**Fuel-powered VTOL survey drone**

**Who needs it and why**
- Mapping, surveillance and inspection operators who work far from runways and need hours in the air.
- The product is a fuel-powered fixed-wing drone that takes off and lands vertically.

**Flight**
- Take-off mass: 150 kg at most. Span: 6 m.
- Payload: up to 50 kg, sharing the take-off mass with fuel.
- Endurance: 5 hours with 25 kg of payload.
- Cruise: 110 to 150 km/h.
- Hover: 4 minutes in all per flight.
- Flight loads: 3.8 g at full mass, with a safety factor of 1.5.
- Touchdown: 1.5 m/s at full mass.

**Payload**
- One unit of 170 x 360 x 225 mm, fitted in the field.
- A clear downward view at least 45 mm across.
- 24 V at 40 W, and a CAN connection.

**Handling**
- Taken apart for transport, it fits a trailer bed of 2.5 x 4 m.
- Nothing taken off for this is longer than 2.5 m.
- One emergency stop cuts all propulsion. It can be reached without passing under a rotor.

**Environment**
- Outdoor use, from frost to strong sun. Surfaces may reach 60 °C.
- IP54 for the electronics bay.
- Petrol and its vapour must be kept away from the electrics.

**Volume and cost**
- 40 a year.
- A middle-priced product: cost matters, but endurance and safe handling matter more.

**The maker**
- A small aircraft builder with ordinary machining, casting, welding, sheet-metal, woodworking, plastics, rubber, printing and finishing suppliers, and the usual trade in engines, motors and avionics. It has no source of moulded carbon- or glass-fibre airframe parts.

The designer's answer:

**Five hours and a vertical take-off**

I start with energy. At a lift-to-drag ratio of 8, 150 kg needs 184 N of thrust. At 33 m/s that is 6.1 kW, or about 9 kW at the shaft. Five hours on batteries would take 45 kWh, some 225 kg of cells, so cruise must burn petrol. I allow a small two-stroke 7.1 kg/h: 35.5 kg, or 48 litres.

Hover is the opposite case. Four rotors of 1,150 mm need about 18 kW of ideal power and about 29 kW from the supply. Tilting the cruise propulsion for lift would need a far larger engine than cruise does, plus transmissions and tilt bearings. I keep the two apart: a 340 cc, 21 kW flat twin with a pusher propeller, and four direct-drive electric rotors. The price is dead weight in cruise.

The rotors stand on two booms, 2,040 mm apart. The rear discs just fit between wing and tail, with 90 mm to the trailing edge and 20 mm to the tail's nose in plan. The booms also carry an inverted V-tail, which ties their ends together and needs two moving surfaces instead of three. The propeller is 864 mm across, leaving 228 mm to the ground and only about 50 mm to the rear rotor discs.

**Unequal rotors**

The payload sits ahead of the tank. With 50 kg aboard I estimate the centre of gravity 73 mm behind the leading edge. The front pair then carries (1,265 - 73) / 2,060 = 58 % of the weight, 426 N a rotor. That takes about 22 N m, so the front motors are 150 mm machines rated at 35 N m. The rear ones see at most about 343 N and 17 N m, with a light payload and a full tank; 134 mm motors rated at 24 N m suffice. All four share one base and hub pattern, and one blade shape in two hands.

Four 24-cell packs of 8.5 Ah give 34 Ah at 88.8 V. Hover draws about 325 A, so 80 % of the charge lasts 34 x 0.8 / 325 h = 5 minutes. Each pack and each controller has a 200 A fuse.

**A wing without laminate**

The wing has about 3.2 m² and needs a lift coefficient of 0.8 at 110 km/h. Composite skins are excluded. Aluminium sheet of 0.4 mm would weigh 6.9 kg on the wing's two faces; 0.5 mm ASA weighs 3.4 kg and takes the nose's curve by vacuum forming, with tools that suit 40 sets a year. ASA carries little load, so spars do the work: aluminium sections, 3 mm plywood ribs, and metal ribs where bolts or servos pull.

At 3.8 g x 1.5 the bending moment at the wing bolts is about 3,650 N m. The centre spar is a 70 x 66 mm extruded 6061 box with 3 mm flanges, and a section modulus of 14,200 mm³: 257 MPa, against a typical yield of about 275. Its closed shape also takes the booms' torsion. The outer spar is a 30 x 50 x 2 mm tube in 7075. About 1,850 N m at its root gives 474 MPa, against a yield near 500. Its inner end is the joiner: it slides 325 mm into the centre box and is locked by one M6 screw, so there is no separate flange to align.

The skins expand more than the spars. I bond them at 60 °C, so that they are taut at any lower temperature. Thin stringers divide them into small fields. They stay smooth in level flight, but I expect ripples above roughly 2.3 g.

Each boom is a 50 x 50 x 1.4 mm 7075 tube inside light fairings. A front rotor at an estimated 715 N, 905 mm ahead of the first post, bends it with 647 N m. Through the post's holes that is about 190 MPa. Phenolic blocks inside the tube keep the posts from tearing its thin roof.

**Petrol, batteries and payload in one pod**

The tank lies under the wing, between the two frames that hold the wing bolts, so burning 25.5 kg of fuel moves the balance by an estimated 36 mm. It is rotomoulded HDPE, with every port in its roof. A thin metal wall closes the front frame's windows, foam seals the gap to the wing, and the longerons are plugged. Packs, busbars and avionics stay ahead of that barrier; the tank's bay drains.

The payload goes down through the open canopy, in a shaft for 190 x 360 x 232 mm, onto a plywood floor with six M6 nuts. Straight on the longerons, the floor would lie where the hull is only about 340 mm wide, and a 360 mm unit would need feet or bevelled lower edges. Two 18 mm plywood battens lift it to where the hull is about 368 mm wide. A 50 mm port lies below. The payload's socket has CAN and a 24 V feed fused at 2 A, 48 W.

The engine hangs on rubber mounts and two welded steel frames, which lead to the wing lugs and lower longerons, not to the formed hull. I estimate 600 N in a strut that buckles at 7 kN.

Wheels would be useless here, so the pod stands on two bow legs of 8 mm 7075. They yield at about 1,500 N a foot: 1,500 x 315 mm over 949 mm³ between the screw holes is 498 MPa. A touchdown at 1.5 m/s brings 42 J a foot while the rotors still carry the weight; I estimate 85 J to yield.

**Control and stopping**

Ailerons and ruddervators are one 900 x 100 mm flap design. At 150 km/h I estimate a hinge moment of 1,063 Pa x 0.9 m x 0.1² m² x 0.3 = 2.9 N m. Each servo gives 5 N m, 8 at peak, through equal arms. The throttle servo sits on the engine, so movement on the rubber mounts does not work the throttle.

The stop button is under the nose, reached along the 890 mm lane between the front rotors. Separate poles cut the ignition and the lift contactor. But the lane leaves only 445 mm from its middle to each running disc, so before release the button must move to a wing tip, 3,000 - 1,020 - 575 = 1,405 mm outside them. Each pole needs its own latching plug at each wing joint, so that one loose plug cannot stop engine and rotors together; a loose lift plug would still drop the aircraft in hover, so these plugs must pass a vibration test.

**Making, assembly and service**

Flat pieces are laser-cut, and highly loaded ribs milled. Small doubly curved fairings are sintered nylon, which needs no tools. Blades are routed from mahogany. Engine, motors, controllers, servos, packs and avionics are bought.

The bonded frame goes into the hull first, then legs, tank, floor and power shelf. The centre wing comes down onto two blind-mating power plugs. Booms, tail and outer wings follow, and rotors only after the stop circuit is checked. Silicone power cables of 16 mm² run through the centre wing into the booms. For service, four screws release the canopy, and each flap's hinge rod draws out sideways.

**Check against the brief**

The changes required before release are not yet in the model: it still has the stop button under the nose, no latching plugs for the stop circuit at the wing joints, the 7.1 kg/h engine, and open drains and a lens port without a window in the electronics bay.

- Take-off mass and 50 kg payload: not shown, as the little to spare rests on an estimate. The aircraft is to be tested on the scales, and lightened if it is over. A full tank and 25 kg leave 89.5 kg for the empty aircraft, which is my budget. I estimate about 95.5 kg for its pieces, plus 4 for cables and hoses. With 50 kg aboard, only about half a kilogram of fuel remains, some 4 minutes of cruise. A question for the buyer: how long must such a flight last, when each hour takes 7.1 kg off the payload, or 5.1 kg with the engine required below?
- Five hours with 25 kg: missed. On that estimate 25.5 kg of fuel fits, about 3.6 hours. This is what the non-laminate airframe costs. Before release, a fuel-injected engine must bring consumption down to 25.5 / 5 = 5.1 kg/h, proven in flight, as the 9 kW for cruise is an estimate; each kilogram it adds lowers that limit by 0.2, and half a kilogram would leave no fuel beside a 50 kg payload.
- Span: met, 6 m.
- Cruise speed: to be tested.
- Hover: 5 minutes calculated; to be tested.
- 3.8 g x 1.5: not shown. On estimated moments the main spars stay only 5 to 7 % under typical yield, and exceed the guaranteed yield of about 240 MPa for 6061-T6 and 455 for 7075-T6. The moments must be worked out from weighed masses and the lift along the span, and the spars' walls thickened unless the stress then stays below the guaranteed yield; then the whole airframe is to be load-tested.
- Touchdown: to be tested.
- Payload room: met. At the floor the hull leaves the 360 mm unit 368 - 360 = 8 mm across, and above the battens 250 - 18 = 232 mm of height clears the unit's 225.
- Payload view and supply: met, with 50 mm, 48 W and CAN.
- Trailer: met with the outer wings off, 2.26 m wide and 3.6 m long with the blades parked fore and aft. A loose wing is 2.22 m, and lies flat beside the feet, where the bed leaves 1,250 - 407 = 843 mm for its 600 mm chord.
- Emergency stop: missed. One button cuts engine and rotors, but it is not safe to reach while they run. Its mounting in the wing tip, the way of its leads through the wing and the seats of their plugs have to be worked out.
- Vapour barrier, frost and sun: to be tested.
- IP54: missed, for the bay ahead of the vapour wall. Its two open 8 mm drains admit the 1 mm wire that IP5X must keep out, and so does the port when its hatch is off for a lens. The drains need membrane vents and the port a sealed window; then the bay is to be tested. Wing, booms and tank bay may get wet.
- Cost: not costed; parts and labour have to be worked out for 40 a year.

One more point stays open. A 50 kg payload puts the balance at about 10 % of the mean chord, and slow flight then takes an estimated 19 of the ruddervators' 25 degrees. Heavy payloads belong at the back of the bay, and whether the 6 degrees left are enough for control must be worked out, then proven in flight, before release.

design.py (build123d, millimetres) builds the pieces and their assembly, and ends with product, the parts list, where each made piece names the folder of its shop programs. Its other words: bodies: what moves as one, the first standing still; joins: how the copies of a body hold; joints: a tree, each at 0 in the pose drawn; loops: pins that close a linkage; cables: drawn only; order: each copy with the way it comes from, and how far; show: about six seconds of the product at work; yearly: how many are made in a year; spec: the ratings, loads, sizes and flows of such a product; drives: what moves each axis; tools: tool points with their payload; balances: it walks, flies, swims or balances. Part 1 of 6:

FILE: design.py
"""Petrol-driven fixed-wing drone with four electric lift rotors, 6 m span. x forward from the wing's leading edge, y left, z up."""
import math
from bisect import bisect
from collections import namedtuple
from functools import cache
from itertools import accumulate, pairwise

from build123d import *


BOND, TRIM = 0.15, 0.09  # glue line; what is sanded off each butting edge of a skin
SKIRT, OVERRUN = 14, 12  # the room inside a formed shell runs on past its rim and its open ends
SIDES = (1, -1)  # left and right, or upper and lower
PITCH = {3: 0.5, 4: 0.7, 5: 0.8, 6: 1, 8: 1.25, 12: 1, 14: 2}
CLEAR = {3: 3.4, 4: 4.5, 5: 5.5, 6: 6.6, 8: 9, 12: 12.5}
CAP_HEAD = {3: (5.5, 2.5), 4: (7, 3), 5: (8.5, 4), 6: (10, 5), 8: (13, 6)}  # ISO 4762: head, key
BUTTON_HEAD = {4: (7.6, 2.2, 2.5), 8: (14, 4.4, 5)}  # ISO 7380: head, height, key
SHOULDER_SCREW = {6: (8, 11, 13, 5.5, 4)}  # ISO 7379, by its thread: shoulder, length of thread, head, height, key
LOCK_NUT = {4: (7, 3.2, 5), 5: (8, 4.7, 6.2), 6: (10, 5.2, 7), 8: (13, 6.8, 9.2)}  # ISO 10511: flats, hexagon, height
PLAIN_NUT = {3: (5.5, 2.4, 2.4), 8: (13, 6.8, 6.8), 12: (18, 6, 6)}  # ISO 4032 and 4035
WASHERS = {"ISO7089": {4: (4.3, 9, 0.8), 8: (8.4, 16, 1.6)}, "ISO7093": {8: (8.4, 24, 2)}, "ISO7094": {6: (6.6, 22, 2)}, "DIN137": {5: (5.3, 10, 0.5)},
           "WEDGE": {5: (5.4, 9, 1.8), 6: (6.5, 10.8, 1.8), 8: (8.7, 13.5, 2.5)}}  # bore, outside, thickness
INSERT_HOLE, CLINCH_HOLE, RIVET_HOLE, TEE_HOLE = {3: 4, 4: 5}, 5.4, {4: 6, 6: 9}, 7.5  # for heat-set inserts, M4 self-clinching nuts, blind rivet nuts and M6 tee nuts

# Wing
SPAN, WING_Z, ROOT_CHORD, ROOT_DEPTH = 6000, 760, 600, 84
CENTRE_Y, SEAM_Y, TIP_Y, SEAM_LAP = 1130, 1620, 2830, 20  # the outer skins are in panels that the router takes
TIP_NOSE, TIP_CHORD, TIP_DEPTH = -70, 435, 62
CAMBER, EDGE_R, SKIN = 0.36, 2, 0.5  # share of the half depth that the mean line rises; trailing edge radius; wall
TIP_ROWS = [(TIP_Y, 0, TIP_NOSE, TIP_CHORD, TIP_DEPTH, 0), (2870, 2, -73, 431, 60, 5), (2910, 11, -82, 421, 54, 18), (2945, 28, -118, 385, 42, 30),
            (2972, 49, -205, 299, 28, 38), (2989, 70, -325, 182, 17, 44), (SPAN / 2 - 4, 88, -425, 84, 9, 48)]  # y, rise, nose, chord, depth, roll
PRINT_WALL, SPIGOT = 1.1, 10
Spar = namedtuple("Spar", "x z outer wall start centre rise walls guide")  # the outer wing's tube and its inner end; the centre wing's box, its axis over the tube's, its webs and flanges; a guide's length
MAIN_SPAR, REAR_SPAR = Spar(-165, 10, (30, 50), 2, 805, (70, 66), 2.5, (1.6, 3), 16), Spar(-365, 6, (20, 25), 0.8, 1085, (30, 35), 0, (0.8, 0.8), 12)
SPAR_END, SPAR_R, SPAR_PLAY, LOCK_Y, SPAR_NOSE = 2812, 3, 0.2, 830, (20, 4)
WEB_HOLE, WEB_PITCH = 32, 42  # in the outer main spar's webs
PLY_RIB, HINGE_RIB, MILLED_RIB = 3, 3, 16
CENTRE_RIB_Y, OUTER_RIB_Y = (500, 760, CENTRE_Y - 4), (CENTRE_Y + 4, 1380, SEAM_Y, 2110, 2560)  # and one in the middle
# Stringers on edge and a web over the main spar part the skins into fields that stay smooth at 1 g. The skins are bonded on at 60 C, so that they
# are taut at any temperature below, and the sun does not buckle them; their trailing edges are closed over a bead of adhesive. Warm, a skin outgrows
# the spars: it is laid on from the wing's middle or from its seam, and its free end is sanded back to length.
SKIN_GROWTH = 0.0027
STRINGERS = [(1, 100), (1, 222), (1, 280), (-1, 100), (-1, 215), (1, 342), (1, 412), (-1, 320), (-1, 435)]  # upper or lower skin, distance behind the root's nose
LONG_STRINGERS, STRINGER_END, STRINGER_T, STRINGER_DEPTH = 5, (2788, 1886), 1.5, (14, 8)  # the first five run past the aileron; they taper toward the tip
WEB_AT, WEB_BAND, NOSE_LAP = 156, 5, 9
WING_BOLT_Y, WING_BOLTS = 245, ((-90, -18, 40), (-545, -3.5, 8))  # x, lower and upper pad of the root rib
SOCKET_X, POD_SOCKET_Y, SERVO_PLUG, LEAD_PLUG_HOLE, PIGTAIL_HOLE = -72, 196, (-100, 10), 12.2, 22
PLUG_L, PLUG_NOSE, PLUG_BOLT, SOCKET_EAR = 46, (40, 18), 12, (30, 8, 3)  # the ears' screws along and over the chord, and their thickness
SOCKET_Z, PLUG_FOOT, PLUG_PINS = WING_Z - 30, -33, (14, (18, 8))  # where socket and plug meet; the power cables beside the plug's middle and over its foot
PLUG_SEAT_T, PLUG_SEAT_W, PLUG_SEAT_H, PLUG_SEAT_BOLT = 3, 48, 22, (14, 14)  # the bracket of a plug in the pod
GRIP, GRIP_AT, GRIP_SQUEEZE = (46, 27, 6), 55, 2  # the rubber of its cable clamp, and its place ahead of the plug
GRIP_BOLT, GRIP_W, CABLE_STRAP_W = 32, 78, 14  # the clamp's strap

# Ailerons and ruddervators are one and the same flap
FLAP_CHORD, FLAP_SPAN, FLAP_DEPTH, FLAP_R, FLAP_GAP, FLAP_SKIN, SHROUD = 100, 900, 28, 13.5, 3, 0.8, 5  # it is located at its middle hinge, and free to grow toward its ends
FLAP_END, HORN_BLOCK, HINGE_ROD, BUSH_D, ROD_REACH, ROD_SCREW_Y, AILERON_Y, COVE, COVE_H, COVE_T, COVE_RISE = 3, 44, 3, 4.5, 588, -13, 2335, 15.5, 30.6, 1, 0.75
ROD_POINT, ROD_PIN, ROD_PIN_Y, ROD_TUBE, ROD_TUBE_SEAT = 1, (1.5, 24), -19, (5, 0.75), 7  # the hinge rod's chamfer and cross pin; the tubes that guide it, and their seats' depth
END_RIB_Y = FLAP_SPAN / 2 + FLAP_GAP + HINGE_RIB / 2
Servo = namedtuple("Servo", "width length depth back link arm")  # case, its reach behind the output, length of the link and of the arm
FLAP_SERVO, THROTTLE_SERVO = Servo(26, 60, 52, 15, 115, 42), Servo(20, 40, 36, 10, 75, 24)
ARM_Y, ARM_T, SPLINE_L, BALL_L, ROD_GAP = 12, 4, 2.8, 8, 12.5
LINK_Y = ARM_Y + ARM_T + BALL_L / 2
HORN_TANG = (-30, -12, 3)  # from x, to x, top
SERVO_HATCH, SERVO_HATCH_AT, COVER_T, COVER_LAP = (86, 70), (130, 66), 1, 8

# Tail
TAIL_X, TAIL_CHORD, TAIL_DEPTH, TAIL_ANGLE = -1860, 360, 46, 33
TAIL_STUB, TAIL_PANEL, APEX_STUB, APEX_R = 80, 966, 25, 100
TAIL_SPARS, TAIL_RIB_Y, SPAR_SEAT, TAIL_LEAD_HOLE = ((192, 25), (30, 16)), 225, (54, 20), 64  # x from the hinge and diameter; seats at root and apex
TUBE_D, TUBE_WALL, TUBE_FRONT, TUBE_END, TUBE_PLAY = 44, 1, -1300, 85, 0.3
TUBE_BOLT_X, SADDLE_L, SADDLE_PLAY, SADDLE_LEAD, TUBE_NUT = (-1318, -1402), 16, 0.2, 0.7, (16, 11)  # the nut's length and height

# Booms: x, half width, height above and depth below the spar's axis
BOOM_Y, BOOM_Z, BOOM_SEAM, BOOM_FORM, BACK_SKIN, BELLY_SKIN = 1020, 672, -290, (2.8, 4), 1, 0.6
BOOM_ROWS = [(-1420, 35, 35, 35), (-1370, 39, 35, 36), (-1300, 50, 36, 40), (-1230, 50, 37, 41), (-1100, 42, 40, 40), (-800, 41, 47, 41), (-560, 42, 56, 42), (-40, 42, 56, 42),
             (200, 42, 47, 42), (450, 42, 40, 42), (640, 47, 38, 43), (760, 60, 36, 44), (830, 59, 35, 42), (872, 44, 29, 33), (892, 25, 18, 20), (900, 8, 6, 6)]
BOOM_SPAR, BOOM_WALL, BOOM_FRONT = 50, 1.4, 835
BOOM_WEB_RUNS, BOOM_WEB_PITCH = ((8, 17), (-1206, 12)), 44  # the holes in its webs: first x and count, clear of posts, formers and motors
POST_X, POST_TOP, FORMER_X, TAIL_LEAD_X, COMB_X = (-110, -420), 75, (690, 250, BOOM_SEAM, -700), -790, (130, -140, -390, -620)
POST_HOLE, POST_BLOCK_L = 14, 20  # a post's hole in the spar's roof and in the block under it
ROTOR_X, SINK_X = (795, -1265), (510, -1020)
SEAT_D, SEAT_TOP, MOTOR_CIRCLE, MOTOR_PILOT = 76, 42, 50, 30
Motor = namedtuple("Motor", "name d stack")  # its outside, and the height of its stator's stack
MOTORS = (Motor("Front lift motor", 150, 28), Motor("Lift motor", 134, 25))  # by row: the front pair carries most of the payload
MOTOR_H, ROTOR_CIRCLE, ROTOR_PILOT, CLAMP_T = 70, 40, 12, 3
SINK_L, SINK_W, SINK_FLOOR, SINK_ROOF, SINK_TOP, SINK_FINS, SINK_BOLT, CAP_L = 160, 62, 8, 36, 52, 8, 60, 28
ESC = (120, 52, 24)
POWER_PORT, PHASE_PORT = (16, 9), (12, 24)  # y and height of the leads over the boom's spar
POWER_D, PHASE_D, LOOM_D, LEAD_D, HOSE_D, CAP_WALL, SEAL_T, COMB_T = 8, 6.5, 6, 4, 8, 4, 3, 4

# Pod, along its chine: distance, half width, height above the chine, depth below it
CHINE_Z, CHINE_TILT, POD_WALL, CANOPY_WALL, FAIRING_WALL, JOINER = 690, 5.4, 1.9, 1.5, 2, (60, 1.5)  # the joiner's width and wall
POD_ROWS = [(-806, 146, 26, 254), (-720, 186, 36, 316), (-620, 244, 45, 378), (-540, 276, 48, 400), (-467, 281, 50, 394), (-300, 283, 72, 378), (-110, 284, 108, 360), (55, 287, 129, 344),
            (264, 303, 163, 325), (390, 306, 205, 313), (520, 302, 246, 299), (646, 290, 257, 281), (783, 262, 233, 255), (930, 212, 175, 208), (1045, 156, 112, 151),
            (1130, 98, 55, 86), (1172, 50, 22, 36), (1190, 12, 6, 8)]
CANOPY_FORM, HULL_FORM = (2.2, 16), (3.0, 11)  # fullness of the section, lean of its side at the chine
CANOPY_END, SILL_FRONT, SILL_Y, DECK_FRONT, SEAM_GAP = 55, -165, 281, -468, 0.4
DECK_WALL, DECK_EDGE_Z, DECK_EDGE = 2.5, 15, [(230, -572), (210, -547), (180, -523), (135, -501), (85, -487), (30, -480)]  # y, distance
COAMING_T, COAMING_W, COAMING_END, COAMING_NECK, NOSE_DECK, LATCH_AT, LATCH_Z = 6, 32, -530, -60, 890, (150, 850), 17
SEAL_W, SEAL_H, SEAL_SQUEEZE, SEAL_END = 5, 3, 1.4, 76
FRAME_SEAL_T, FRAME_SEAL_Z, FRAME_SEAL_SQUEEZE, BUNG_T = 6, 718, 2.5, 6
PROBE_AT, PROBE_D, PROBE_L, BLISTER, ANTENNA_RAKE = 1045, 12, 50, (66, 8), 50
DRAIN_X, DRAIN_D = ((120, 380), (-130, -470, -610)), 8  # they drain and air the front hull, and the tank's bay
# Inside the pod
FRAME_T, PLY_FRAME, LUG, LUG_H, LUG_BOSS, LUG_BOSS_D, LUG_HOLES = 2.5, 6, 24, 52, 12, 16, (33, 45)
LONGERON, KEEL_H, LONGERON_WALL, LONGERON_R, KEEL_Y, FLOOR_Z, SHELF_Y, SHELF_Z = 20, 25, 0.8, 2, 85, 396, 225, 580
PACK_X, PACK, PACK_GAP, PACK_SPACER, TRAY_Z, TRAY_T, TRAY_W, TAB_Y = 760, (215, 70, 150), 4, (140, 24, 6), 480, 3, 352, 80
PACK_Y = [k * (PACK[1] + PACK_GAP) for k in (1.5, 0.5, -0.5, -1.5)]
STRAP_W, STRAP_T, STRAP_X, STRAP_BOLT_Y, PACK_PAD, PAD_SQUEEZE = 30, 1.5, (55, -55), 166, (286, 26, 3), 0.5
TANK_SECTION, TANK_L, TANK_R, TANK_WALL, TANK_STRAP_Y, TANK_STRAP_T, TANK_STRAP_Z = [(140, FLOOR_Z + 5), (195, 490), (232, 600), (232, 714)], 411, 25, 2.2, 130, 2, 696
TANK_PORTS = {"relief": (-155, -26), "pickup": (-35, 26), "vent": (0, 0), "sender": (70, 0)}  # all in the tank's roof, above the fuel
FUEL_BORE, OVERFLOW_BORE, OVERFLOW_D, HEADER_TANK, HEADER_TANK_BOLT = 5, 8, 12, (110, 100, 60), 30  # the header tank's height, width and depth
BOSS_D, BOSS_H, BOSS_HOLE, BOSS_DEPTH, PORT_RING, HOSE_RISE = 34, 3, 22, 12, (18, 2), 12
CRADLE_T, CHOCK, CHOCK_Y, BEAM_Z, BEAD_R, BEAD_DEPTH, VAPOUR_T = 8, (36, 22, 8), 188, 592, 30, 6, 0.3
LOOM_HOLE, GROMMET_D, OVERFLOW_GROMMET = (243, 660), 14, 18
SHELF_X, SHELF_T, LEAD_SLOT_X, BAR_X, BAR, BAR_PITCH, FUSE_PITCH = (284, 640), 3, 401, (565, 535, 436), (16, 216, 6), 24, 45  # bars: pack, plus, minus
PACK_TAPS, LIFT_TAPS, RETURN_TAPS, PRECHARGE_TAP = (4, 2, -2, -4), (3, 4, -3, -4), (2, 1, -1, -2), 1  # places along the bars
BUFFER_AT, RADIO_AT, RELAY_AT, PAD_L, PAD_SCREW, HOOD_H, CONTACTOR_BOLT, TERMINAL_D = (345, 170), (345, -170), (612, -10), 24, 10, 14, 38, 16
LENS_X, LENS_PORT, LENS_HOLE, PAYLOAD_SOCKET_AT, PAYLOAD_GRID = 195, 50, 60, (230, -118), (100, 230)
BOARD_X, BOARD, BOARD_HOLES, SPACER = 342, (96, 240, 1.6), (43, 115), 10
BOARD_PLUGS = {"regulator": (-41, 28), "buffer": (-41, 56), "sender": (-41, -22), "throttle": (-41, -40), "ignition": (-41, -58), "left": (-10, 113), "right": (-10, -113),
               "lift stop": (42, 65), "engine stop": (42, 50), "autopilot": (42, 24), "precharge": (42, -11), "contactor": (42, -24), "height": (42, -39), "payload": (42, -60), "radio": (16, -79),
               "pilot outputs": (42, 91), "pilot reserve": (42, -88)}
PILOT_AT, PILOT_TRAY, DAMPER_AT, DAMPER_H, GNSS_AT, AIR_AT, TRAP_AT, STATIC_AT = 965, (110, 90, 2), (46, 36), 10, (935, 115), 1070, (1060, 62), (960, -60)

# Legs
LEG_X, LEG_TOP, LEG_TRACK, LEG_R, LEG_T, FOOT_T = (290, WING_BOLTS[1][0]), 336, 800, 260, 8, 6
LEG_PLAN = [(0, 92), (KEEL_Y, 108), (140, 78), (235, 56), (LEG_TRACK / 2 + LEG_T, 56)]  # y, width: it tapers with its bending moment, and is widest at its screws
LEG_BOLT_X, LEG_HOLE, CUSHION, CUSHION_FITTED, LEG_POST_T, LEG_POST_W, LEG_POST_HOLE = 34, 9.5, (22, 6), 5, 12, (16, 28), 22

# Engine; its own sizes run aft from its back face
CRANK_Z, FIREWALL_X, FIREWALL_T, MOUNT, ISOLATOR, MOUNT_T, BULKHEAD_T = 660, -795, 0.4, (75, 68), (30, 25, 23), 5, 3
ENGINE_X, ENGINE_CIRCLE, CRANK_L, CYLINDER_X, CARB = FIREWALL_X - FIREWALL_T - ISOLATOR[1] - MOUNT_T, 80, 262, -130, (-155, 58, 92)
CASE_R, PROP_FLANGE, PROP_CIRCLE, PROP_PILOT, PROP_WASHER, THROTTLE_Y = 55, (66, 14), 48, 20, 4, -84
EXHAUST_Y, EXHAUST_Z, EXHAUST_BOLT, FLANGE_T, GASKET_T = 110, -60, 44, 4, 1
CAN_D, CAN_L, CAN_WALL, CAN_Z, CAN_LID, HEADER_D, OUTLET_D, PIPE_WALL, OUTLET_X, OUTLET_L = 64, 190, 0.6, -108, 1, 31.75, 22.225, 0.8, -68, 36  # inch tubes
STRUT_D, STRUT_WALL, CLEAT_T, STRUT_OFFSET, LUG_STRUTS, KEEL_STRUT_Z, KEEL_BOLT_Y = 10, 1, 3, 20, (16, 10), 410, 14
PICKUP_X, PICKUP_Z, PICKUP_BOLT_Y, PICKUP_T, PICKUP_GAP = -224, 42, 10, 2.5, 1
VALVE_AT, SERVO_PORT, IGNITION_Z, REGULATOR_Z, UNIT_BOLT_Y, IGNITION, REGULATOR = (106, 748), (-106, 748), 756, 558, 25, (46, 90, 30), (56, 96, 40)

# Blades: radius, chord, thickness, angle, sweep
ROTOR_ROWS = [(0, 84, 54, 0, 0), (35, 78, 46, 2, 0), (75, 70, 25, 11, 0), (125, 96, 15, 16, 0), (190, 108, 12, 16, 0), (300, 94, 9.5, 14, 0), (420, 72, 7, 11.5, 0),
              (520, 50, 5, 10, 2), (560, 36, 4, 9, 5), (575, 22, 3.5, 9, 9)]
PROP_ROWS = [(0, 96, 70, 0, 0), (40, 88, 60, 4, 0), (85, 64, 32, 25, 0), (140, 76, 18, 30, 0), (210, 80, 13, 24, 0), (300, 66, 9, 17, 3), (380, 44, 6, 14, 10),
             (418, 28, 4.5, 13, 16), (432, 16, 3.5, 12, 21)]
ROTOR_HUB, PROP_HUB, PROP_POSE = 34, 46, 12
ROTORS = {"front left rotor": (0, 1, -1, -3), "front right rotor": (0, -1, 1, 86), "rear left rotor": (1, 1, 1, 3), "rear right rotor": (1, -1, -1, 101)}  # row, side, hand, angle


# ---------------------------------------------------------------- curves and skins

def sin(a):
    return math.sin(math.radians(a))


def cos(a):
    return math.cos(math.radians(a))


def faired(rows, x):
    """The row at x, on curves that pass through the given rows and never overshoot them."""
    k = min(max(bisect([r[0] for r in rows], x) - 1, 0), len(rows) - 2)
    h = rows[k + 1][0] - rows[k][0]
    t, out = (x - rows[k][0]) / h, []
    for i in range(1, len(rows[0])):
        p, q, r = ((rows[j + 1][i] - rows[j][i]) / (rows[j + 1][0] - rows[j][0]) for j in (max(k - 1, 0), k, min(k + 1, len(rows) - 2)))
        m, n = (2 * a * b / (a + b) if a * b > 0 else 0 for a, b in ((p, q), (q, r)))
        a, b = rows[k][i], rows[k + 1][i]
        out.append(a + q * t * h if not 0 <= t <= 1 else (1 + 2 * t) * (1 - t) ** 2 * a + t * (1 - t) ** 2 * h * m + t * t * (3 - 2 * t) * b + t * t * (t - 1) * h * n)
    return out


def spline(points):
    return Edge.make_spline([Vector(p) for p in points], parameters=list(range(len(points))))


def closed(*runs):
    """A closed wire: the edges, and straight lines through the points between them."""
    ends = [(r.position_at(0), r.position_at(1)) if isinstance(r, Edge) else (Vector(r), Vector(r)) for r in runs]
    gaps = [(a[1], b[0]) for a, b in zip(ends, ends[1:] + ends[:1])]
    return Wire([e for r, (a, b) in zip(runs, gaps) for e in ([r] if isinstance(r, Edge) else []) + ([Edge.make_line(a, b)] if (a - b).length > 1e-6 else [])])


class Shell:
    """The upper (way 1) or lower (way -1) half of a hollow body along x, which is open at z = 0."""

    def __init__(self, rows, way, wall, full, lean):
        self.rows, self.way, self.wall = [(r[0], r[1], r[2 if way > 0 else 3]) for r in rows], way, wall
        self.full, self.lean = full, math.tan(math.radians(lean))

    def reach(self, x, y, z):
        """Under 1 inside the body, over 1 outside."""
        half, high = faired(self.rows, x)
        s = z * self.way / high
        return (abs(y / (half - min(self.lean * high, 0.4 * half) * min(s, 1.2))) ** self.full + abs(s) ** self.full) ** (1 / self.full)

    def depth(self, x, y, z):
        """How far a point lies under the outer surface."""
        r, e = self.reach(x, y, z), 0.01
        return (1 - r) * e / max(math.hypot(self.reach(x + e, y, z) - r, self.reach(x, y + e, z) - r, self.reach(x, y, z + e) - r), 1e-12)

    def along(self, start, way, inset, far):
        """The point on a ray from inside that lies inset under the surface."""
        low, high = 0, far
        for _ in range(22):
            mid = (low + high) / 2
            low, high = (mid, high) if self.depth(*(a + mid * b for a, b in zip(start, way))) > inset else (low, mid)
        return Vector(*(a + low * b for a, b in zip(start, way)))

    @cache
    def section(self, x, inset, skirt=0):
        half, high = faired(self.rows, x)
        rim = BOND if self.way > 0 and not skirt else 0  # the upper half is sanded to fit the lower
        side = [self.along((x, 0, rim), (0, half * cos(a), self.way * high * sin(a)), inset, 1.4) for a in range(0, 91, 9)]
        points = side + [Vector(p.X, -p.Y, p.Z) for p in side[-2::-1]]
        down = Vector(0, (side[0].Y - side[1].Y) / abs(side[1].Z) * skirt, -self.way * skirt)
        if skirt:
            return closed(spline(points), points[-1] + Vector(0, -down.Y, down.Z), points[0] + down)
        return closed(spline(points))

    @cache
    def stations(self, count=80):
        """Close together at the ends, and where the lines are steep."""
        first, last = self.rows[0][0], self.rows[-1][0]
        fine = [first + (last - first) * k / 800 for k in range(801)]
        run = [0, *accumulate(math.hypot(b - a, 2.5 * max(abs(u - v) for u, v in zip(faired(self.rows, a), faired(self.rows, b)))) for a, b in zip(fine, fine[1:]))]
        return [faired(list(zip(run, fine)), run[-1] * (k / count - 0.13 * sin(360 * k / count)))[0] for k in range(count + 1)]

    @cache
    def outside(self):
        return Solid.make_loft([self.section(max(x, self.rows[0][0] + TRIM), 0) for x in self.stations()])

    @cache
    def inside(self):
        """The room inside, run on past the rim and the open tail; it is also the forming tool."""
        first, last = self.rows[0][0], self.rows[-1][0] - self.wall
        stations = [first - OVERRUN * k / 3 for k in (3, 2, 1)] + [x for x in self.stations() if x < last - 0.5] + [last]
        return Solid.make_loft([self.section(x, self.wall, SKIRT) for x in stations])

    @cache
    def skin(self):
        return self.outside().cut(self.inside())

    @cache
    def surface(self, inner):
        return max((self.inside() if inner else self.outside()).faces(), key=lambda f: f.geom_type == GeomType.BSPLINE and f.center().Z * self.way)

    def hit(self, start, way, inner=True):
        """Where a ray from inside meets the skin, and the skin's outward normal there."""
        start, way = Vector(start), Vector(way).normalized()
        p, normal = min((h for h in self.surface(inner).find_intersection_points(Axis(start, way)) if (h[0] - start).dot(way) > 0), key=lambda h: (h[0] - start).length)
        return p, normal * math.copysign(1, normal.dot(way))

    def fit(self, start, way, gap=BOND):
        """The point on that ray which leaves a gap to the skin."""
        p, normal = self.hit(start, way)
        return p - Vector(way) * (gap / normal.dot(Vector(way)))

    def port(self, start, way):
        """The place where a ray from inside comes out, with z square to the skin."""
        p, normal = self.hit(start, way, False)
        return facing(p, normal, normal.cross(Vector(FORE)).cross(normal))

    def under(self, port, r):
        """The place inside a port where a nut of that radius comes to bear."""
        rim = [spot(port.inverse(), *self.fit(spot(port, x, y, -10), heading(port, *UP), 0)).Z for x, y in circle_of(2 * r, 6, 0)]
        return port * Pos(0, 0, min(rim)) * Rot(180, 0, 0)


CANOPY, HULL = Shell(POD_ROWS, 1, CANOPY_WALL, *CANOPY_FORM), Shell(POD_ROWS, -1, POD_WALL, *HULL_FORM)
BOOM_BACK, BOOM_BELLY = Shell(BOOM_ROWS, 1, BACK_SKIN, *BOOM_FORM), Shell(BOOM_ROWS, -1, BELLY_SKIN, *BOOM_FORM)
CHINE, WING = Pos(0, 0, CHINE_Z) * Rot(0, CHINE_TILT, 0), Pos(0, 0, WING_Z)


def slab(x0, x1, y0=-4000, y1=4000, z0=-2000, z1=2000):
    return Solid.make_box(abs(x1 - x0), abs(y1 - y0), abs(z1 - z0), Plane((min(x0, x1), min(y0, y1), min(z0, z1))))


def rod(d, start, end):
    way = Vector(end) - Vector(start)
    return Solid.make_cylinder(d / 2, way.length, Plane(Vector(start), z_dir=way))


def rounded(points, r):
    """A flat polygon with round corners."""
    face = Face(Wire.make_polygon([Vector(*p) for p in points]))
    return face.fillet_2d(r, face.vertices())


def both_sides(half):
    return list(half) + [(-y, z) for y, z in half[::-1]]


def facing(at, way, x_dir=None):
    """The place whose z points along way."""
    return Plane(Vector(at), x_dir=x_dir, z_dir=Vector(way)).location


def spot(frame, *at):
    return (frame * Pos(*at)).position


def heading(frame, *way):
    return spot(frame, *way) - frame.position


def circle_of(d, count, start=45):
    return [(d / 2 * cos(start + k * 360 / count), d / 2 * sin(start + k * 360 / count)) for k in range(count)]


Hole = namedtuple("Hole", "at along d depth kind", defaults=("plain",))  # plain or tapped (through), seat (ends in the drill's point), blind (tapped to that depth)
UP, DOWN, FORE, AFT, LEFT, RIGHT = (0, 0, 1), (0, 0, -1), (1, 0, 0), (-1, 0, 0), (0, 1, 0), (0, -1, 0)
FLIP = Rot(180, 0, 0)


def drill(holes):
    """Cuts the holes from the piece that is being built."""
    for hole in holes:
        r, profile = hole.d / 2, [(0, hole.depth + (0.3 * hole.d if hole.kind == "seat" else 0))]
        if hole.kind == "blind":
            core, floor = r - PITCH[hole.d] / 2, hole.depth + 2 * PITCH[hole.d]
            profile = [(core, hole.depth), (core, floor), (0, floor + 0.6 * core)]
        add(facing(hole.at, hole.along) * turned([(0, 0), (r, 0), (r, hole.depth), *profile]), mode=Mode.SUBTRACT)


def turned(profile):
    """A body about z from its outline (r, z)."""
    return Solid.revolve(Face(Wire.make_polygon([Vector(r, 0, z) for r, z in profile])), 360, Axis.Z)


def naca(s):
    """Share of the greatest thickness at s of the chord."""
    return 10 * (0.2969 * math.sqrt(s) - 0.126 * s - 0.3516 * s ** 2 + 0.2843 * s ** 3 - 0.1015 * s ** 4)


def aerofoil(chord, depth, camber, way, inset=0):
    """One side of a section, as (x, z) from its nose at the origin back to the round trailing edge; it ends in the flap's straight wedge."""
    crest, hinge, end = 0.3 * chord, chord - FLAP_CHORD, chord - EDGE_R
    wedge = (FLAP_DEPTH / 2 - EDGE_R) / (end - hinge)

    def height(d):
        t = (d - crest) / (hinge - crest)
        half = (depth / 2 * naca(d / chord) / naca(0.3) if d <= crest else EDGE_R + wedge * (end - d) if d >= hinge else
                depth / 2 + (FLAP_DEPTH - depth) / 2 * t * t * (3 - 2 * t) - wedge * (hinge - crest) * t * t * (t - 1))
        return half + way * camber * (half - EDGE_R * d / end)

    points = [(-inset, 0)]
    for d in [crest * (k / 14) ** 2 for k in range(1, 15)] + [crest + (hinge - crest) * k / 8 for k in range(1, 9)] + [hinge + (end - hinge) * k / 3 for k in (1, 2, 3)]:
        slope = math.atan((height(d + 0.001) - height(d - 0.001)) / 0.002)
        points.append((-d - inset * math.sin(slope), way * (height(d) - inset * math.cos(slope))))
    return points


class Foil:
    """A wing, ruled between two sections: y, nose, chord, depth."""

    def __init__(self, root, tip, camber):
        self.root, self.tip, self.camber = root, tip, camber

    @cache
    def ruling(self, way, inset):
        ends = []
        for y, nose, chord, depth in (self.root, self.tip):
            r, centre = EDGE_R - inset, nose - chord + EDGE_R
            ends.append([Vector(nose + x, y, z) for x, z in aerofoil(chord, depth, self.camber, way, inset)] + [Vector(centre - r * cos(45), y, way * r * sin(45)), Vector(centre - r, y, 0)])
        return list(zip(*ends))

    def side(self, y, way, inset, frame=Location()):
        """One side where the plane y of the frame cuts it, in that frame; the last two points run round the trailing edge."""
        back = frame.inverse()
        pairs = [[(back * Pos(p)).position for p in pair] for pair in self.ruling(way, inset)]
        return [a + (b - a) * ((y - a.Y) / (b.Y - a.Y)) for a, b in pairs]

    def under(self, way, back, y, frame=Location()):
        """Where that plane cuts the straight line under the skin which starts so far behind the root's nose."""
        k = faired([(-a.X, k) for k, (a, _) in enumerate(self.ruling(way, SKIN + BOND)[:-2])], back)[0]
        return Vector(*faired([(k, *p) for k, p in enumerate(self.side(y, way, SKIN + BOND, frame)[:-2])], k))

    def half(self, y0, y1, way, inset=0, skirt=0):
        """The upper or lower half between two stations; skirt runs it on past the chord plane."""
        wires = []
        for y in (y0, y1):
            points = self.side(y, way, inset)
            hem = [points[-1] + Vector(-0.1, 0, -way) * skirt, points[0] + Vector(0.1, 0, -way) * skirt] if skirt else []
            wires.append(closed(spline(points[:-2]), Edge.make_three_point_arc(*points[-3:]), *hem))
        return self.between(wires, y1 - y0)

    def between(self, wires, length):
        return Solid.extrude(Face(wires[0]), (0, length, 0)) if self.root[1:] == self.tip[1:] else Solid.make_loft(wires, ruled=True)

    def wire(self, y, inset=0, blunt=False, frame=Location(), move=lambda p: p):
        """The whole section; blunt ends it short of the trailing edge."""
        upper, lower = ([move(p) for p in self.side(y, way, inset, frame)] for way in SIDES)
        if blunt:
            return closed(spline(upper[:-3]), spline(lower[:-3][::-1]))
        return closed(spline(upper[:-2]), Edge.make_three_point_arc(upper[-3], upper[-1], lower[-3]), spline(lower[:-2][::-1]))

    def body(self, y0, y1, inset=0, blunt=False):
        return self.between([self.wire(y, inset, blunt) for y in (y0, y1)], y1 - y0)


class Rib:
    """The room for a rib inside a wing's skin and behind its nose strip, drawn flat as (x, z)."""

    def __init__(self, foil, y, frame=Location(), inset=SKIN + BOND):
        self.foil, self.y, self.frame = foil, y, frame
        self.sides = [[(-p.X, p.Z) for p in foil.side(y, way, inset, frame)[:-3]] for way in SIDES]
        front = foil.side(y, 1, 0, frame)[0].X - NOSE_LAP - 1.2 * BOND
        self.face = (Face(foil.wire(y, inset, True, frame, lambda p: Vector(p.X, p.Z))) & slab(front - 1000, front)).faces()[0]

    def chord(self, x, way, rim):
        return x, faired(self.sides[SIDES.index(way)], -x)[0] - way * rim

    def window(self, x0, x1, rim):
        corners = [self.chord(x, way, rim) for x, way in ((x0, -1), (x1, -1), (x1, 1), (x0, 1))]
        return rounded(corners, min(8, 0.4 * min(corners[3][1] - corners[0][1], corners[2][1] - corners[1][1], abs(x1 - x0))))

    def truss(self, x0, x1, count, rim, r=3.5):
        """Triangular windows between so many diagonals, which are as thick as the chords."""
        nodes = [self.chord(x0 + (x1 - x0) * min(max(k, 0), count) / count, SIDES[k % 2], rim / 2) for k in range(-1, count + 2)]
        return [Face(Wire.make_polygon([Vector(*p) for p in nodes[k:k + 3]]).offset_2d(-rim / 2 - r, kind=Kind.INTERSECTION).offset_2d(r)) for k in range(count + 1)]


WING_ROOT = (0, ROOT_CHORD, ROOT_DEPTH)
CENTRE = Foil((0, *WING_ROOT), (CENTRE_Y, *WING_ROOT), CAMBER)
OUTER = {s: Foil((s * CENTRE_Y, *WING_ROOT), (s * TIP_Y, TIP_NOSE, TIP_CHORD, TIP_DEPTH), CAMBER) for s in SIDES}
TAIL = Foil(*[(y, TAIL_CHORD - FLAP_CHORD, TAIL_CHORD, TAIL_DEPTH) for y in (0, TAIL_PANEL)], 0)  # x from its hinge line
NOSES = {s: Pos(0, s * CENTRE_Y, 0) * Rot(0, 0, s * math.degrees(math.atan(-TIP_NOSE / (TIP_Y - CENTRE_Y)))) for s in SIDES}  # y along the leading edge


def tip_wire(row, inset=0):
    """The wing's end section, shrunk and rolled up into the tip."""
    y, rise, nose, chord, depth, roll = row
    if inset:  # the hollow keeps back from the swept nose and the thin tail
        back = inset + 0.35 * (TIP_NOSE - nose) ** 0.8
        nose, chord, inset = nose - back, chord - back - 2 * rise / 3, inset + rise / 80
    long, thick = chord / TIP_CHORD, depth / TIP_DEPTH
    return OUTER[1].wire(TIP_Y, inset / thick, bool(inset), move=lambda p: Vector(nose + (p.X - TIP_NOSE) * long, y - p.Z * thick * sin(roll), rise + p.Z * thick * cos(roll)))


def flap_body(y0, y1, inset=0, half=False, skirt=0):
    """The flap's section between two stations: a round nose on the hinge line, straight flanks and a round trailing edge."""
    end, nose, edge = EDGE_R - FLAP_CHORD, FLAP_R - inset, EDGE_R - inset
    flank = 90 + math.degrees(math.asin((FLAP_R - EDGE_R) / -end))

    def arc(x, r, a, b):
        return Edge.make_three_point_arc(*[(x + r * cos(t), y0, r * sin(t)) for t in (a, (a + b) / 2, b)])

    hem = [(end - edge - 0.1 * skirt, y0, -skirt), (nose + 0.1 * skirt, y0, -skirt)] if skirt else []
    wire = closed(arc(0, nose, 0, flank), arc(end, edge, flank, 180), *hem) if half else closed(arc(0, nose, -flank, flank), arc(end, edge, flank, 360 - flank))
    return Solid.extrude(Face(wire), (0, y1 - y0, 0))


def blade_section(rows, r, hand):
    """Points round the section at radius r (negative on the second blade), which turns from the hub's oval into an aerofoil."""
    chord, thick, angle, sweep = faired(rows, abs(r))
    foil, way, points = min(abs(r) / rows[3][0], 1), math.copysign(1, r) * hand, []
    foil = foil * foil * (3 - 2 * foil)
    for a in range(0, 360, 12):
        u = cos(a) * way
        v = sin(a) * (1 + 0.42 * foil * u) * (1 - 0.08 * foil) + 0.45 * foil * (sin(a) ** 2 - 0.5)
        u, v = u * chord / 2, v * thick / 2
        points.append(Vector(r, way * (u * cos(angle) - v * sin(angle) - sweep), u * sin(angle) + v * cos(angle)))
    return points


@cache
def blades(kind, hand):
    """Two blades along x as one smooth body; hand 1 thrusts to +z when it turns anticlockwise."""
    rows = {"rotor": ROTOR_ROWS, "propeller": PROP_ROWS}[kind]
    radii = [rows[-1][0] * (k / 18 - 0.11 * math.sin(k / 9 * math.pi)) for k in range(-18, 19)]
    wires = []
    for points in (blade_section(rows, r, hand) for r in radii):
        front, back = (points[1] - points[-1]) / 2, (points[16] - points[14]) / 2
        wires.append(Wire([Edge.make_spline(half, ways, parameters=list(range(16)), scale=False) for half, ways in ((points[:16], (front, back)), (points[15:] + points[:1], (back, front)))]))
    return Solid.make_loft(wires)


# ---------------------------------------------------------------- frames of reference

def chine_z(x):
    return CHINE_Z - x * math.tan(math.radians(CHINE_TILT))


BOOMS = [Pos(0, s * BOOM_Y, BOOM_Z) for s in SIDES]
SPAR_TOP = BOOM_SPAR / 2

EDGE_SWEEP = (TIP_NOSE - TIP_CHORD + ROOT_CHORD) / (TIP_Y - CENTRE_Y)
HINGE_RISE = CAMBER * (FLAP_DEPTH / 2 - 0.8 * EDGE_R)
HINGES = {s: Pos(FLAP_CHORD - ROOT_CHORD + EDGE_SWEEP * (AILERON_Y - CENTRE_Y), s * AILERON_Y, HINGE_RISE) * Rot(0, 0, -s * math.degrees(math.atan(EDGE_SWEEP))) for s in SIDES}
DROOP = math.degrees(math.atan(HINGE_RISE / (FLAP_CHORD - EDGE_R)))
AILERONS = [WING * HINGES[s] * Rot(0, -DROOP, 0) for s in SIDES]

TAIL_HINGE_X = TAIL_X - TAIL_CHORD + FLAP_CHORD
TAIL_ROOTS = [Pos(TAIL_HINGE_X, s * BOOM_Y, BOOM_Z) * Rot(-s * TAIL_ANGLE, 0, 0) for s in SIDES]
PANELS = [root * Pos(0, -s * (TAIL_STUB + TAIL_PANEL / 2), 0) for root, s in zip(TAIL_ROOTS, SIDES)]
TAIL_RUN = TAIL_STUB + TAIL_PANEL + APEX_STUB
APEX = Pos(TAIL_HINGE_X, 0, BOOM_Z + TAIL_RUN * sin(TAIL_ANGLE) + APEX_R * (1 - cos(TAIL_ANGLE)))
APEX_FLAT = BOOM_Y - TAIL_RUN * cos(TAIL_ANGLE) - APEX_R * sin(TAIL_ANGLE)
TUBE_L = TUBE_FRONT - TAIL_HINGE_X - TUBE_END

FLAPS = AILERONS + PANELS  # x forward from the hinge line, y along it
ENGINE = Pos(ENGINE_X, 0, CRANK_Z)
THROTTLE = ENGINE * Pos(CARB[0], THROTTLE_Y, CARB[2]) * Rot(180, 0, 0)
CRANK = ENGINE * Pos(-CRANK_L, 0, 0) * facing((0, 0, 0), FORE, (0, cos(PROP_POSE), sin(PROP_POSE)))  # on the propeller's flange, z forward
SILENCERS = [ENGINE * Pos(CYLINDER_X, s * EXHAUST_Y, -GASKET_T) for s in SIDES]
SEATS = [Pos(ROTOR_X[row], side * BOOM_Y, BOOM_Z) * Rot(0, 0, 180 * (1 - row)) for row, side, _, _ in ROTORS.values()]  # x toward the wing
SINKS = [Pos(SINK_X[row], side * BOOM_Y, BOOM_Z + SPAR_TOP) * Rot(0, 0, 180 * (1 - row)) for row, side, _, _ in ROTORS.values()]
BELLS = [Pos(ROTOR_X[row], side * BOOM_Y, BOOM_Z + SEAT_TOP) * Rot(0, 0, angle) for row, side, _, angle in ROTORS.values()]

# The pod's frames, by their aft faces
NOSE_FRAME_X, PACK_FRAME_X = PACK_X + PACK[0] / 2 + PACK_GAP, PACK_X - PACK[0] / 2 - PACK_GAP - PLY_FRAME
LEG_FRAME_X, FRONT_FRAME_X, REAR_FRAME_X = LEG_X[0] - LUG / 2 - FRAME_T, WING_BOLTS[0][0] - LUG / 2 - FRAME_T, WING_BOLTS[1][0] + LUG / 2
TANK_X, TANK_BAY = (FRONT_FRAME_X + REAR_FRAME_X + FRAME_T) / 2, FRONT_FRAME_X - REAR_FRAME_X - FRAME_T

LEG_POST_X = [x + s * LEG_BOLT_X for x in LEG_X for s in SIDES]  # the last pair also takes the engine's lower struts
KEEL_SPAN, SHELF_SPAN = (LEG_POST_X[-1] - LEG_POST_T / 2, PACK_FRAME_X + 12), (FRONT_FRAME_X - 4, PACK_FRAME_X + 12)
FLOOR_SPAN = (FRONT_FRAME_X + FRAME_T + 28, LEG_POST_X[1] - LEG_POST_T / 2 - 3)
MOUNTS = [(s * MOUNT[0], CRANK_Z + t * MOUNT[1]) for s in SIDES for t in SIDES]
WING_LUGS = [facing((x, s * WING_BOLT_Y, WING_Z + pad), UP, way) for (x, pad, _), way in zip(WING_BOLTS, (AFT, FORE)) for s in SIDES]  # x toward their frame
PLUG_SEATS = [Pos(SOCKET_X, s * POD_SOCKET_Y, SOCKET_Z + PLUG_FOOT) * Rot(0, 0, -90) for s in SIDES]  # under the pod's two plugs, with y forward
LEG_POSTS = [Pos(x, s * KEEL_Y, 0) for x in LEG_POST_X for s in SIDES]
LEG_SEAT = LEG_TOP + CUSHION_FITTED  # where the legs' screws bear on their upper washers
POST_FOOT = LEG_SEAT + WASHERS["ISO7094"][6][2]
# The engine mount of each side: its four cleats, whose z points into the bay between them, and the struts from one to another
BULKHEAD_FACE = FIREWALL_X + BULKHEAD_T
ENGINE_CLEATS = [facing((BULKHEAD_FACE, y, z), FORE, LEFT if y > 0 else RIGHT if z > CRANK_Z else DOWN) for y, z in MOUNTS]
LUG_CLEATS = [facing(spot(lug, -LUG / 2, 0, -sum(LUG_HOLES) / 2), AFT, way) for lug, way in zip(WING_LUGS[2:], (RIGHT, LEFT))]
KEEL_CLEATS = [facing((KEEL_SPAN[0], s * KEEL_Y, KEEL_STRUT_Z), AFT, LEFT) for s in SIDES]
STRUTS = {name: [[Vector(x, s * y, z) for x, y, z in ends] for s in SIDES] for name, ends in {
    "upper": (spot(LUG_CLEATS[0], LUG_STRUTS[0], LUG_STRUTS[1], CLEAT_T), spot(ENGINE_CLEATS[0], STRUT_OFFSET, 0, CLEAT_T)),
    "middle": (spot(LUG_CLEATS[0], LUG_STRUTS[0], -LUG_STRUTS[1], CLEAT_T), spot(ENGINE_CLEATS[1], STRUT_OFFSET, 0, CLEAT_T)),
    "lower": (spot(KEEL_CLEATS[0], 0, 0, CLEAT_T), spot(ENGINE_CLEATS[1], 0, -STRUT_OFFSET, CLEAT_T))}.items()}
LATCHES = {(u, s): CANOPY.port((u, 0, LATCH_Z), (0, s, 0)) for u in LATCH_AT for s in SIDES}
LATCH_SEATS = {key: CANOPY.under(port, 14) * Rot(180, 0, 0) * Pos(0, 0, -0.03) for key, port in LATCHES.items()}
PROBE = CANOPY.port((PROBE_AT, 0, 0), UP)
# Fittings in the hull, each with an M12 x 1 neck
ANTENNAS = [HULL.port((185, 0, -140), (0, s, 0)) for s in SIDES]
# Stop button and arming switch lie under the nose, and are reached from ahead, along the lane of 890 between the front rotors.
# That is not safe while the rotors run: before release the button must move to a wing tip
STOP_BUTTON, ARMING_SWITCH = (HULL.port((u, 0, -30), DOWN) for u in (945, 1010))
MASTER_SWITCH, FUEL_DOT, HEIGHT_SENSOR = HULL.port((420, 0, -32), LEFT), HULL.port((-625, 0, -105), LEFT), HULL.port((490, 0, -100), DOWN)
HULL_PORTS = [*ANTENNAS, STOP_BUTTON, ARMING_SWITCH, MASTER_SWITCH, HEIGHT_SENSOR, FUEL_DOT]
STATIC_PORTS = [HULL.port((STATIC_AT[0], 0, STATIC_AT[1]), (0, s, 0)) for s in SIDES]
FUEL_VENT, OVERFLOW = (HULL.port((-640, s * 30, -100), DOWN) for s in SIDES)
HATCH = HULL.port(spot(CHINE.inverse(), LENS_X, 0, FLOOR_Z), heading(CHINE.inverse(), *DOWN))
SHELF_TOP = SHELF_Z + SHELF_T
BAR_TOP, BOARD_Z = SHELF_TOP + BAR[2], SHELF_TOP + SPACER
SHELF_SCREWS = [(x, s * SHELF_Y) for x in (SHELF_X[0] + 30, SHELF_X[1] - 30) for s in SIDES]
FLOOR_SCREWS = [(x, s * KEEL_Y) for x in (FLOOR_SPAN[0] + 40, FLOOR_SPAN[1] - 40) for s in SIDES]
BOARD_SCREWS = [(s * BOARD_HOLES[0], k * BOARD_HOLES[1]) for s in SIDES for k in (1, 0, -1)]
DAMPERS = [(s * DAMPER_AT[0], t * DAMPER_AT[1]) for s in SIDES for t in SIDES]
# The lift supply's fuses and its resistor each bridge from a bar to a pad; a pad's x points away from its bar
PACK_PADS, PRECHARGE_PAD = [Pos(BAR_X[0] + FUSE_PITCH, k * BAR_PITCH, SHELF_TOP) for k in PACK_TAPS], Pos(BAR_X[0] + FUSE_PITCH, PRECHARGE_TAP * BAR_PITCH, SHELF_TOP)
LIFT_PADS = [Pos(BAR_X[1] - FUSE_PITCH, k * BAR_PITCH, SHELF_TOP) * Rot(0, 0, 180) for k in LIFT_TAPS]
PADS = [*PACK_PADS, *LIFT_PADS, PRECHARGE_PAD]
BAR_SCREWS = [(x, s * 1.5 * BAR_PITCH) for x in BAR_X for s in SIDES] + [tuple(spot(at, PAD_SCREW, 0, 0))[:2] for at in PADS]
HOOD_SCREWS = [(x, s * 2.5 * BAR_PITCH) for x in BAR_X[1:] for s in SIDES]
CONTACTOR_X = sum(BAR_X[:2]) / 2
CONTACTOR_SCREWS = [(CONTACTOR_X + s * CONTACTOR_BOLT, 0) for s in SIDES]
PAYLOAD_NUTS = [(sum(FLOOR_SPAN) / 2 + k * PAYLOAD_GRID[0], s * PAYLOAD_GRID[1] / 2) for k in (-1, 0, 1) for s in SIDES]
TANK_TOP = TANK_SECTION[-1][1]
HOSE_HOLES = [(TANK_PORTS[name][1], TANK_TOP + HOSE_RISE) for name in ("relief", "pickup", "vent")]
HEADER_TANK_AT = facing((REAR_FRAME_X, 0, BEAM_Z), AFT, UP)


def through(frame, d, wall):
    """A hole in a skin, square to it at that place."""
    return Hole(tuple(spot(frame, 0, 0, 2)), tuple(heading(frame, *DOWN)), d, wall + 5)


def plumb(x, y, z, way, d, depth):
    """An upright hole in the hull, given by its place in the aircraft."""
    return Hole(tuple(spot(CHINE.inverse(), x, y, z)), tuple(heading(CHINE.inverse(), *way)), d, depth)


def servo_screws(servo):
    return [(x, s * servo.width / 4) for x in (-servo.back - 4.5, servo.length - servo.back + 4.5) for s in SIDES]


def tank_port(name):
    """On the tank's roof, with x aft."""
    return facing((*TANK_PORTS[name], TANK_TOP), UP, AFT)


def hub_holes(circle, count, d, pilot, top, depth, start=45):
    return [Hole((x, y, top), DOWN, d, depth) for x, y in circle_of(circle, count, start)] + [Hole((0, 0, top), DOWN, pilot, depth)]


# ---------------------------------------------------------------- pod

HULL_FITTINGS = ([(port, CLEAR[12]) for port in HULL_PORTS[:-1]] + [(port, 6) for port in STATIC_PORTS] + [(HATCH, LENS_PORT)], [(FUEL_DOT, CLEAR[12]), (FUEL_VENT, FUEL_BORE + 3), (OVERFLOW, OVERFLOW_BORE + 3)])
HULL_HOLES = [[plumb(x, s * KEEL_Y, LEG_TOP, UP, LEG_POST_HOLE, 31) for x in LEG_POST_X[2 * k:2 * k + 2] for s in SIDES] + [plumb(x, 0, LEG_TOP - 1, UP, DRAIN_D, 30) for x in DRAIN_X[k]]
              + [through(port, d, POD_WALL) for port, d in HULL_FITTINGS[k]] for k in range(2)]
CANOPY_HOLES = [through(port, CLEAR[4], CANOPY_WALL) for port in LATCHES.values()] + [through(PROBE, PROBE_D + 0.2, CANOPY_WALL)]


def make_hull(k):
    with BuildPart() as part:
        add(HULL.skin())
        split(bisect_by=Plane.YZ.offset(CANOPY_END + SIDES[k] * TRIM), keep=(Keep.TOP, Keep.BOTTOM)[k])
        drill(HULL_HOLES[k])
    return part.part


def make_front_hull():
    return make_hull(0)


def make_rear_hull():
    return make_hull(1)


def make_payload_hatch():
    """Closes the port under the payload's floor, and is left off for a lens; the payload itself goes in under the canopy"""
    r, z = LENS_PORT / 2, 0.03
    with BuildPart() as part:
        add(turned([(0, z), (r - 2.4, z), (r - 2.4, -5), (r - 1, -5), (r - 0.3, -3), (r - 0.3, z), (r + COVER_LAP, z), (r + COVER_LAP, COVER_T), (r, 2 * COVER_T), (0, 2 * COVER_T)]))
    return part.part


def hull_lining(inset, half):
    """The room that lies so deep under the hull's surface, on both sides of its seam."""
    count = math.ceil(half / 15)
    return Solid.make_loft([HULL.section(CANOPY_END + half * k / count, inset, SKIRT) for k in range(-count, count + 1)])


def make_hull_joiner():
    """A strap that laps each of the hull's two shells by 30, and could carry the loaded nose alone"""
    with BuildPart() as part:
        add(hull_lining(POD_WALL + BOND, JOINER[0] / 2))
        add(hull_lining(POD_WALL + BOND + JOINER[1], JOINER[0] / 2 + OVERRUN), mode=Mode.SUBTRACT)
        split(bisect_by=Plane.XY.offset(-COAMING_T - BOND), keep=Keep.BOTTOM)
    return part.part


def make_canopy():
    with BuildPart() as part:
        add(CANOPY.skin())
        split(bisect_by=Plane.YZ.offset(CANOPY_END + SEAM_GAP))
        drill(CANOPY_HOLES)
    return part.part


def saddle(u0, u1, wall):
    """The pod's back between two stations, less the wing; it is bonded to the wing's top."""
    wing = CHINE.inverse() * WING * Pos(0, 0, BOND - SEAM_GAP) * CENTRE.body(-400, 400, -SEAM_GAP)
    return (CANOPY.outside() & slab(u0, u1, z0=SEAM_GAP)).cut(wing).cut(Shell(POD_ROWS, 1, wall, *CANOPY_FORM).inside())


def make_wing_fairing():
    with BuildPart() as part:
        add(saddle(SILL_FRONT, CANOPY_END, FAIRING_WALL))
        # a bow, and on it a lip under the canopy's edge
        for inset, depth, start, length in ((FAIRING_WALL / 2, 24, -4, 3.5), (CANOPY_WALL + 0.5, 2, -3, 18)):
            band = Face(CANOPY.section(CANOPY_END - 2, inset)).cut(Face(CANOPY.section(CANOPY_END - 2, FAIRING_WALL + depth, SKIRT)))
            add(Solid.extrude(Pos(start + 2, 0, 0) * band.faces()[0], (length, 0, 0)) & slab(0, 200, z0=1 + inset))
    return part.part


def make_sill():
    """Closes the slit between the chine and the wing's underside"""
    with BuildPart() as part:
        add(slab(DECK_FRONT + BOND, SILL_FRONT - BOND, -FAIRING_WALL / 2, FAIRING_WALL / 2, SEAM_GAP, 30))
        add(CHINE.inverse() * WING * CENTRE.body(-10, 10, -BOND), mode=Mode.SUBTRACT)
    return part.part


def make_rear_deck():
    with BuildPart() as part:
        add(saddle(POD_ROWS[0][0] - 1, DECK_FRONT, DECK_WALL))
        # where it runs out on the wing its edge is blunt
        edge = [(u, y, DECK_EDGE_Z) for y, u in both_sides(DECK_EDGE)]
        extrude(Face(closed(spline(edge), (0, -DECK_EDGE[0][0], DECK_EDGE_Z), (0, DECK_EDGE[0][0], DECK_EDGE_Z))), amount=60, dir=UP, mode=Mode.SUBTRACT)
    return part.part


def rim(form, z, gap, start, end):
    """A flat outline in the chine's plane: the pod's plan at height z, with a gap to the skin, from start round the nose."""
    count = round((end - start) / 36)
    side = [form.fit((start + (end - start) * k / count, 0, z), LEFT, gap) for k in range(count)]
    side += [form.fit((end, 0, z), (sin(a), cos(a), 0), gap) for a in (0, 14, 28, 41, 53, 63, 71, 78, 83)]
    points = [Vector(p.X, p.Y) for p in side] + [Vector(p.X, -p.Y) for p in side[::-1]]
    return Face(closed(Edge.make_spline(points[:len(side)]), Edge.make_spline(points[len(side):])))


STATIC_HOSES = [(AIR_AT, s * 6) for s in SIDES]
DECK_WINDOWS = [(PILOT_AT, 0, 70, 110), (1120, 0, 44, 90), *[(1008, s * 100, 64, 60) for s in SIDES]]  # x, y, length, width
COAMING_HOLES = [Hole((PILOT_AT + x, y, 0), DOWN, CLEAR[3], COAMING_T) for x, y in DAMPERS] + [Hole((x, y, 0), DOWN, 5, COAMING_T) for x, y in STATIC_HOSES]


def make_coaming():
    """The hull's rim member, in one piece from the nose, where it is the avionics deck, across the seam and past the front lugs to the rear frame.
    Its arms take the nose's pull to both main frames: 2.8 kN each at 3.8 g x 1.5, which is 20 MPa along the plies and 1.1 in the glue"""
    arm = WING_BOLT_Y + LUG / 2 + 2 * BOND
    with BuildPart() as part:
        with BuildSketch():
            add(rim(HULL, -COAMING_T, BOND, COAMING_END, AIR_AT))
            inner = [HULL.along((u, 0, -COAMING_T), LEFT, POD_WALL + COAMING_W, 400) for u in range(NOSE_DECK, 0, -80)]
            arms = [(u, y) for y, u in both_sides([(arm, COAMING_NECK), (arm, COAMING_END - 10)])]
            add(Face(closed(spline([(p.X, p.Y) for p in inner]), *arms, spline([(p.X, -p.Y) for p in inner[::-1]]))), mode=Mode.SUBTRACT)
            for x, y, length, width in DECK_WINDOWS:
                with Locations((x, y)):
                    RectangleRounded(length, width, 14, mode=Mode.SUBTRACT)
        extrude(amount=-COAMING_T)
        drill(COAMING_HOLES)
    return part.part


def make_canopy_seal():
    """The canopy's leaning wall presses its outer edge in"""
    with BuildPart() as part:
        with BuildSketch():
            add(rim(CANOPY, SEAL_H, -SEAL_SQUEEZE, SEAL_END, AIR_AT))
            add(rim(CANOPY, SEAL_H, SEAL_W - SEAL_SQUEEZE, SEAL_END - 10, AIR_AT), mode=Mode.SUBTRACT)
        extrude(amount=SEAL_H)
    return part.part


def make_latch_block(u, side):
    """Takes an M4 heat-set insert for a canopy screw, and bridges the seal"""
    port = LATCH_SEATS[u, side]
    along = Pos(port.position.X, port.position.Y, 0) * Rot(0, 0, math.degrees(math.atan2(heading(port, *UP).Y, heading(port, *UP).X)))
    with BuildPart() as part:
        add(along * slab(-24, 10, -9, 9, 0, LATCH_Z + 7))
        add(port * slab(-40, 40, -40, 40, 0, 40), mode=Mode.SUBTRACT)
        add(along * slab(-5, 20, -20, 20, -1, LATCH_Z - 7), mode=Mode.SUBTRACT)
        add(port * rod(INSERT_HOLE[4], (0, 0, 1), (0, 0, -10)), mode=Mode.SUBTRACT)
    return part.part


def make_rear_left_latch():
    return make_latch_block(LATCH_AT[0], 1)


def make_rear_right_latch():
    return make_latch_block(LATCH_AT[0], -1)


def make_front_left_latch():
    return make_latch_block(LATCH_AT[1], 1)


def make_front_right_latch():
    return make_latch_block(LATCH_AT[1], -1)


PROBE_FLANGE, PROBE_MOUTH_Z, PROBE_FOOT = (22, 3), 32, PROBE * Pos(0, 0, BLISTER[1])
PROBE_OUTLINE = [(3.2, PROBE_L), (PROBE_D / 2 - 1.5, PROBE_L - 3), (PROBE_D / 2, PROBE_L - 20), (PROBE_D / 2, 3), (PROBE_FLANGE[0] / 2 - 3, PROBE_FLANGE[1]), (PROBE_FLANGE[0] / 2, 1.5), (PROBE_FLANGE[0] / 2, 0)]
PROBE_STUB = [(PROBE_D / 2 - 0.5, -24), (PROBE_D / 2, -23.5), (PROBE_D / 2, 0), (PROBE_FLANGE[0] / 2, 0)]

PROBE_WIND = heading((CHINE * PROBE).inverse(), *AFT)
PROBE_BORE = Hole((0, 0, PROBE_STUB[0][1]), UP, 6, PROBE_MOUTH_Z + 3 - PROBE_STUB[0][1], "seat")
PROBE_MOUTH = Hole(tuple(Vector(0, 0, PROBE_MOUTH_Z) - PROBE_WIND * 9), tuple(PROBE_WIND), 3, 9)  # faces the line of flight


def make_air_probe():
    """Total pressure for the airspeed sensor; its hose is sealed into the stub inside, and runs slack to a coupling on the water trap."""
    with BuildPart() as part:
        add(turned([(0, PROBE_L), *PROBE_OUTLINE, *PROBE_STUB[-2::-1], (0, PROBE_STUB[0][1])]))
        drill([PROBE_BORE, PROBE_MOUTH])
    return part.part


def make_probe_blister():
    """The low dome round the probe's foot, in the probe's frame; it is bedded on the canopy."""
    r, high, flat = BLISTER[0] / 2, BLISTER[1], PROBE_FLANGE[0] / 2 + 0.5
    with BuildPart() as part:
        with BuildSketch(Plane.XZ):
            flank = Edge.make_spline([Vector(flat, high), Vector(r - 7, 2.5), Vector(r, -4), Vector(r + 3, -12)], [Vector(1, 0), Vector(0.3, -1)])
            add(Face(closed((PROBE_D / 2 + BOND, high), flank, (PROBE_D / 2 + BOND, -12))))
        revolve(axis=Axis.Z)
        add(Pos(0, 0, BOND) * PROBE.inverse() * CANOPY.outside(), mode=Mode.SUBTRACT)
    return part.part


def frame_face(x, t, top):
    """The hull's section at a frame, as (y, z), up to the height top."""
    side = []
    for a in range(0, 91, 6):
        way = Vector(0, 280 * cos(a), -330 * sin(a))
        rays = [(spot(CHINE.inverse(), face, 0, top), heading(CHINE.inverse(), *way)) for face in (x, x + t)]
        p = min((spot(CHINE, *HULL.fit(*ray)) for ray in rays), key=lambda p: math.hypot(p.Y, p.Z - top))
        side.append((p.Y, p.Z))
    return Face(closed(Edge.make_spline([Vector(*p) for p in side + [(-y, z) for y, z in side[-2::-1]]])))


def under_coaming(x, t):
    return chine_z(x + t) - COAMING_T / cos(CHINE_TILT) - 0.05


def square_holes(y, z):
    """Seats for a pair of longerons whose tops are at z."""
    high = KEEL_H if z == FLOOR_Z else LONGERON
    with Locations(*[(s * y, z - high / 2) for s in SIDES]):
        RectangleRounded(LONGERON + 2 * BOND, high + 2 * BOND, 1, mode=Mode.SUBTRACT)


def round_holes(d, places):
    with Locations(*places):
        Circle(d / 2, mode=Mode.SUBTRACT)
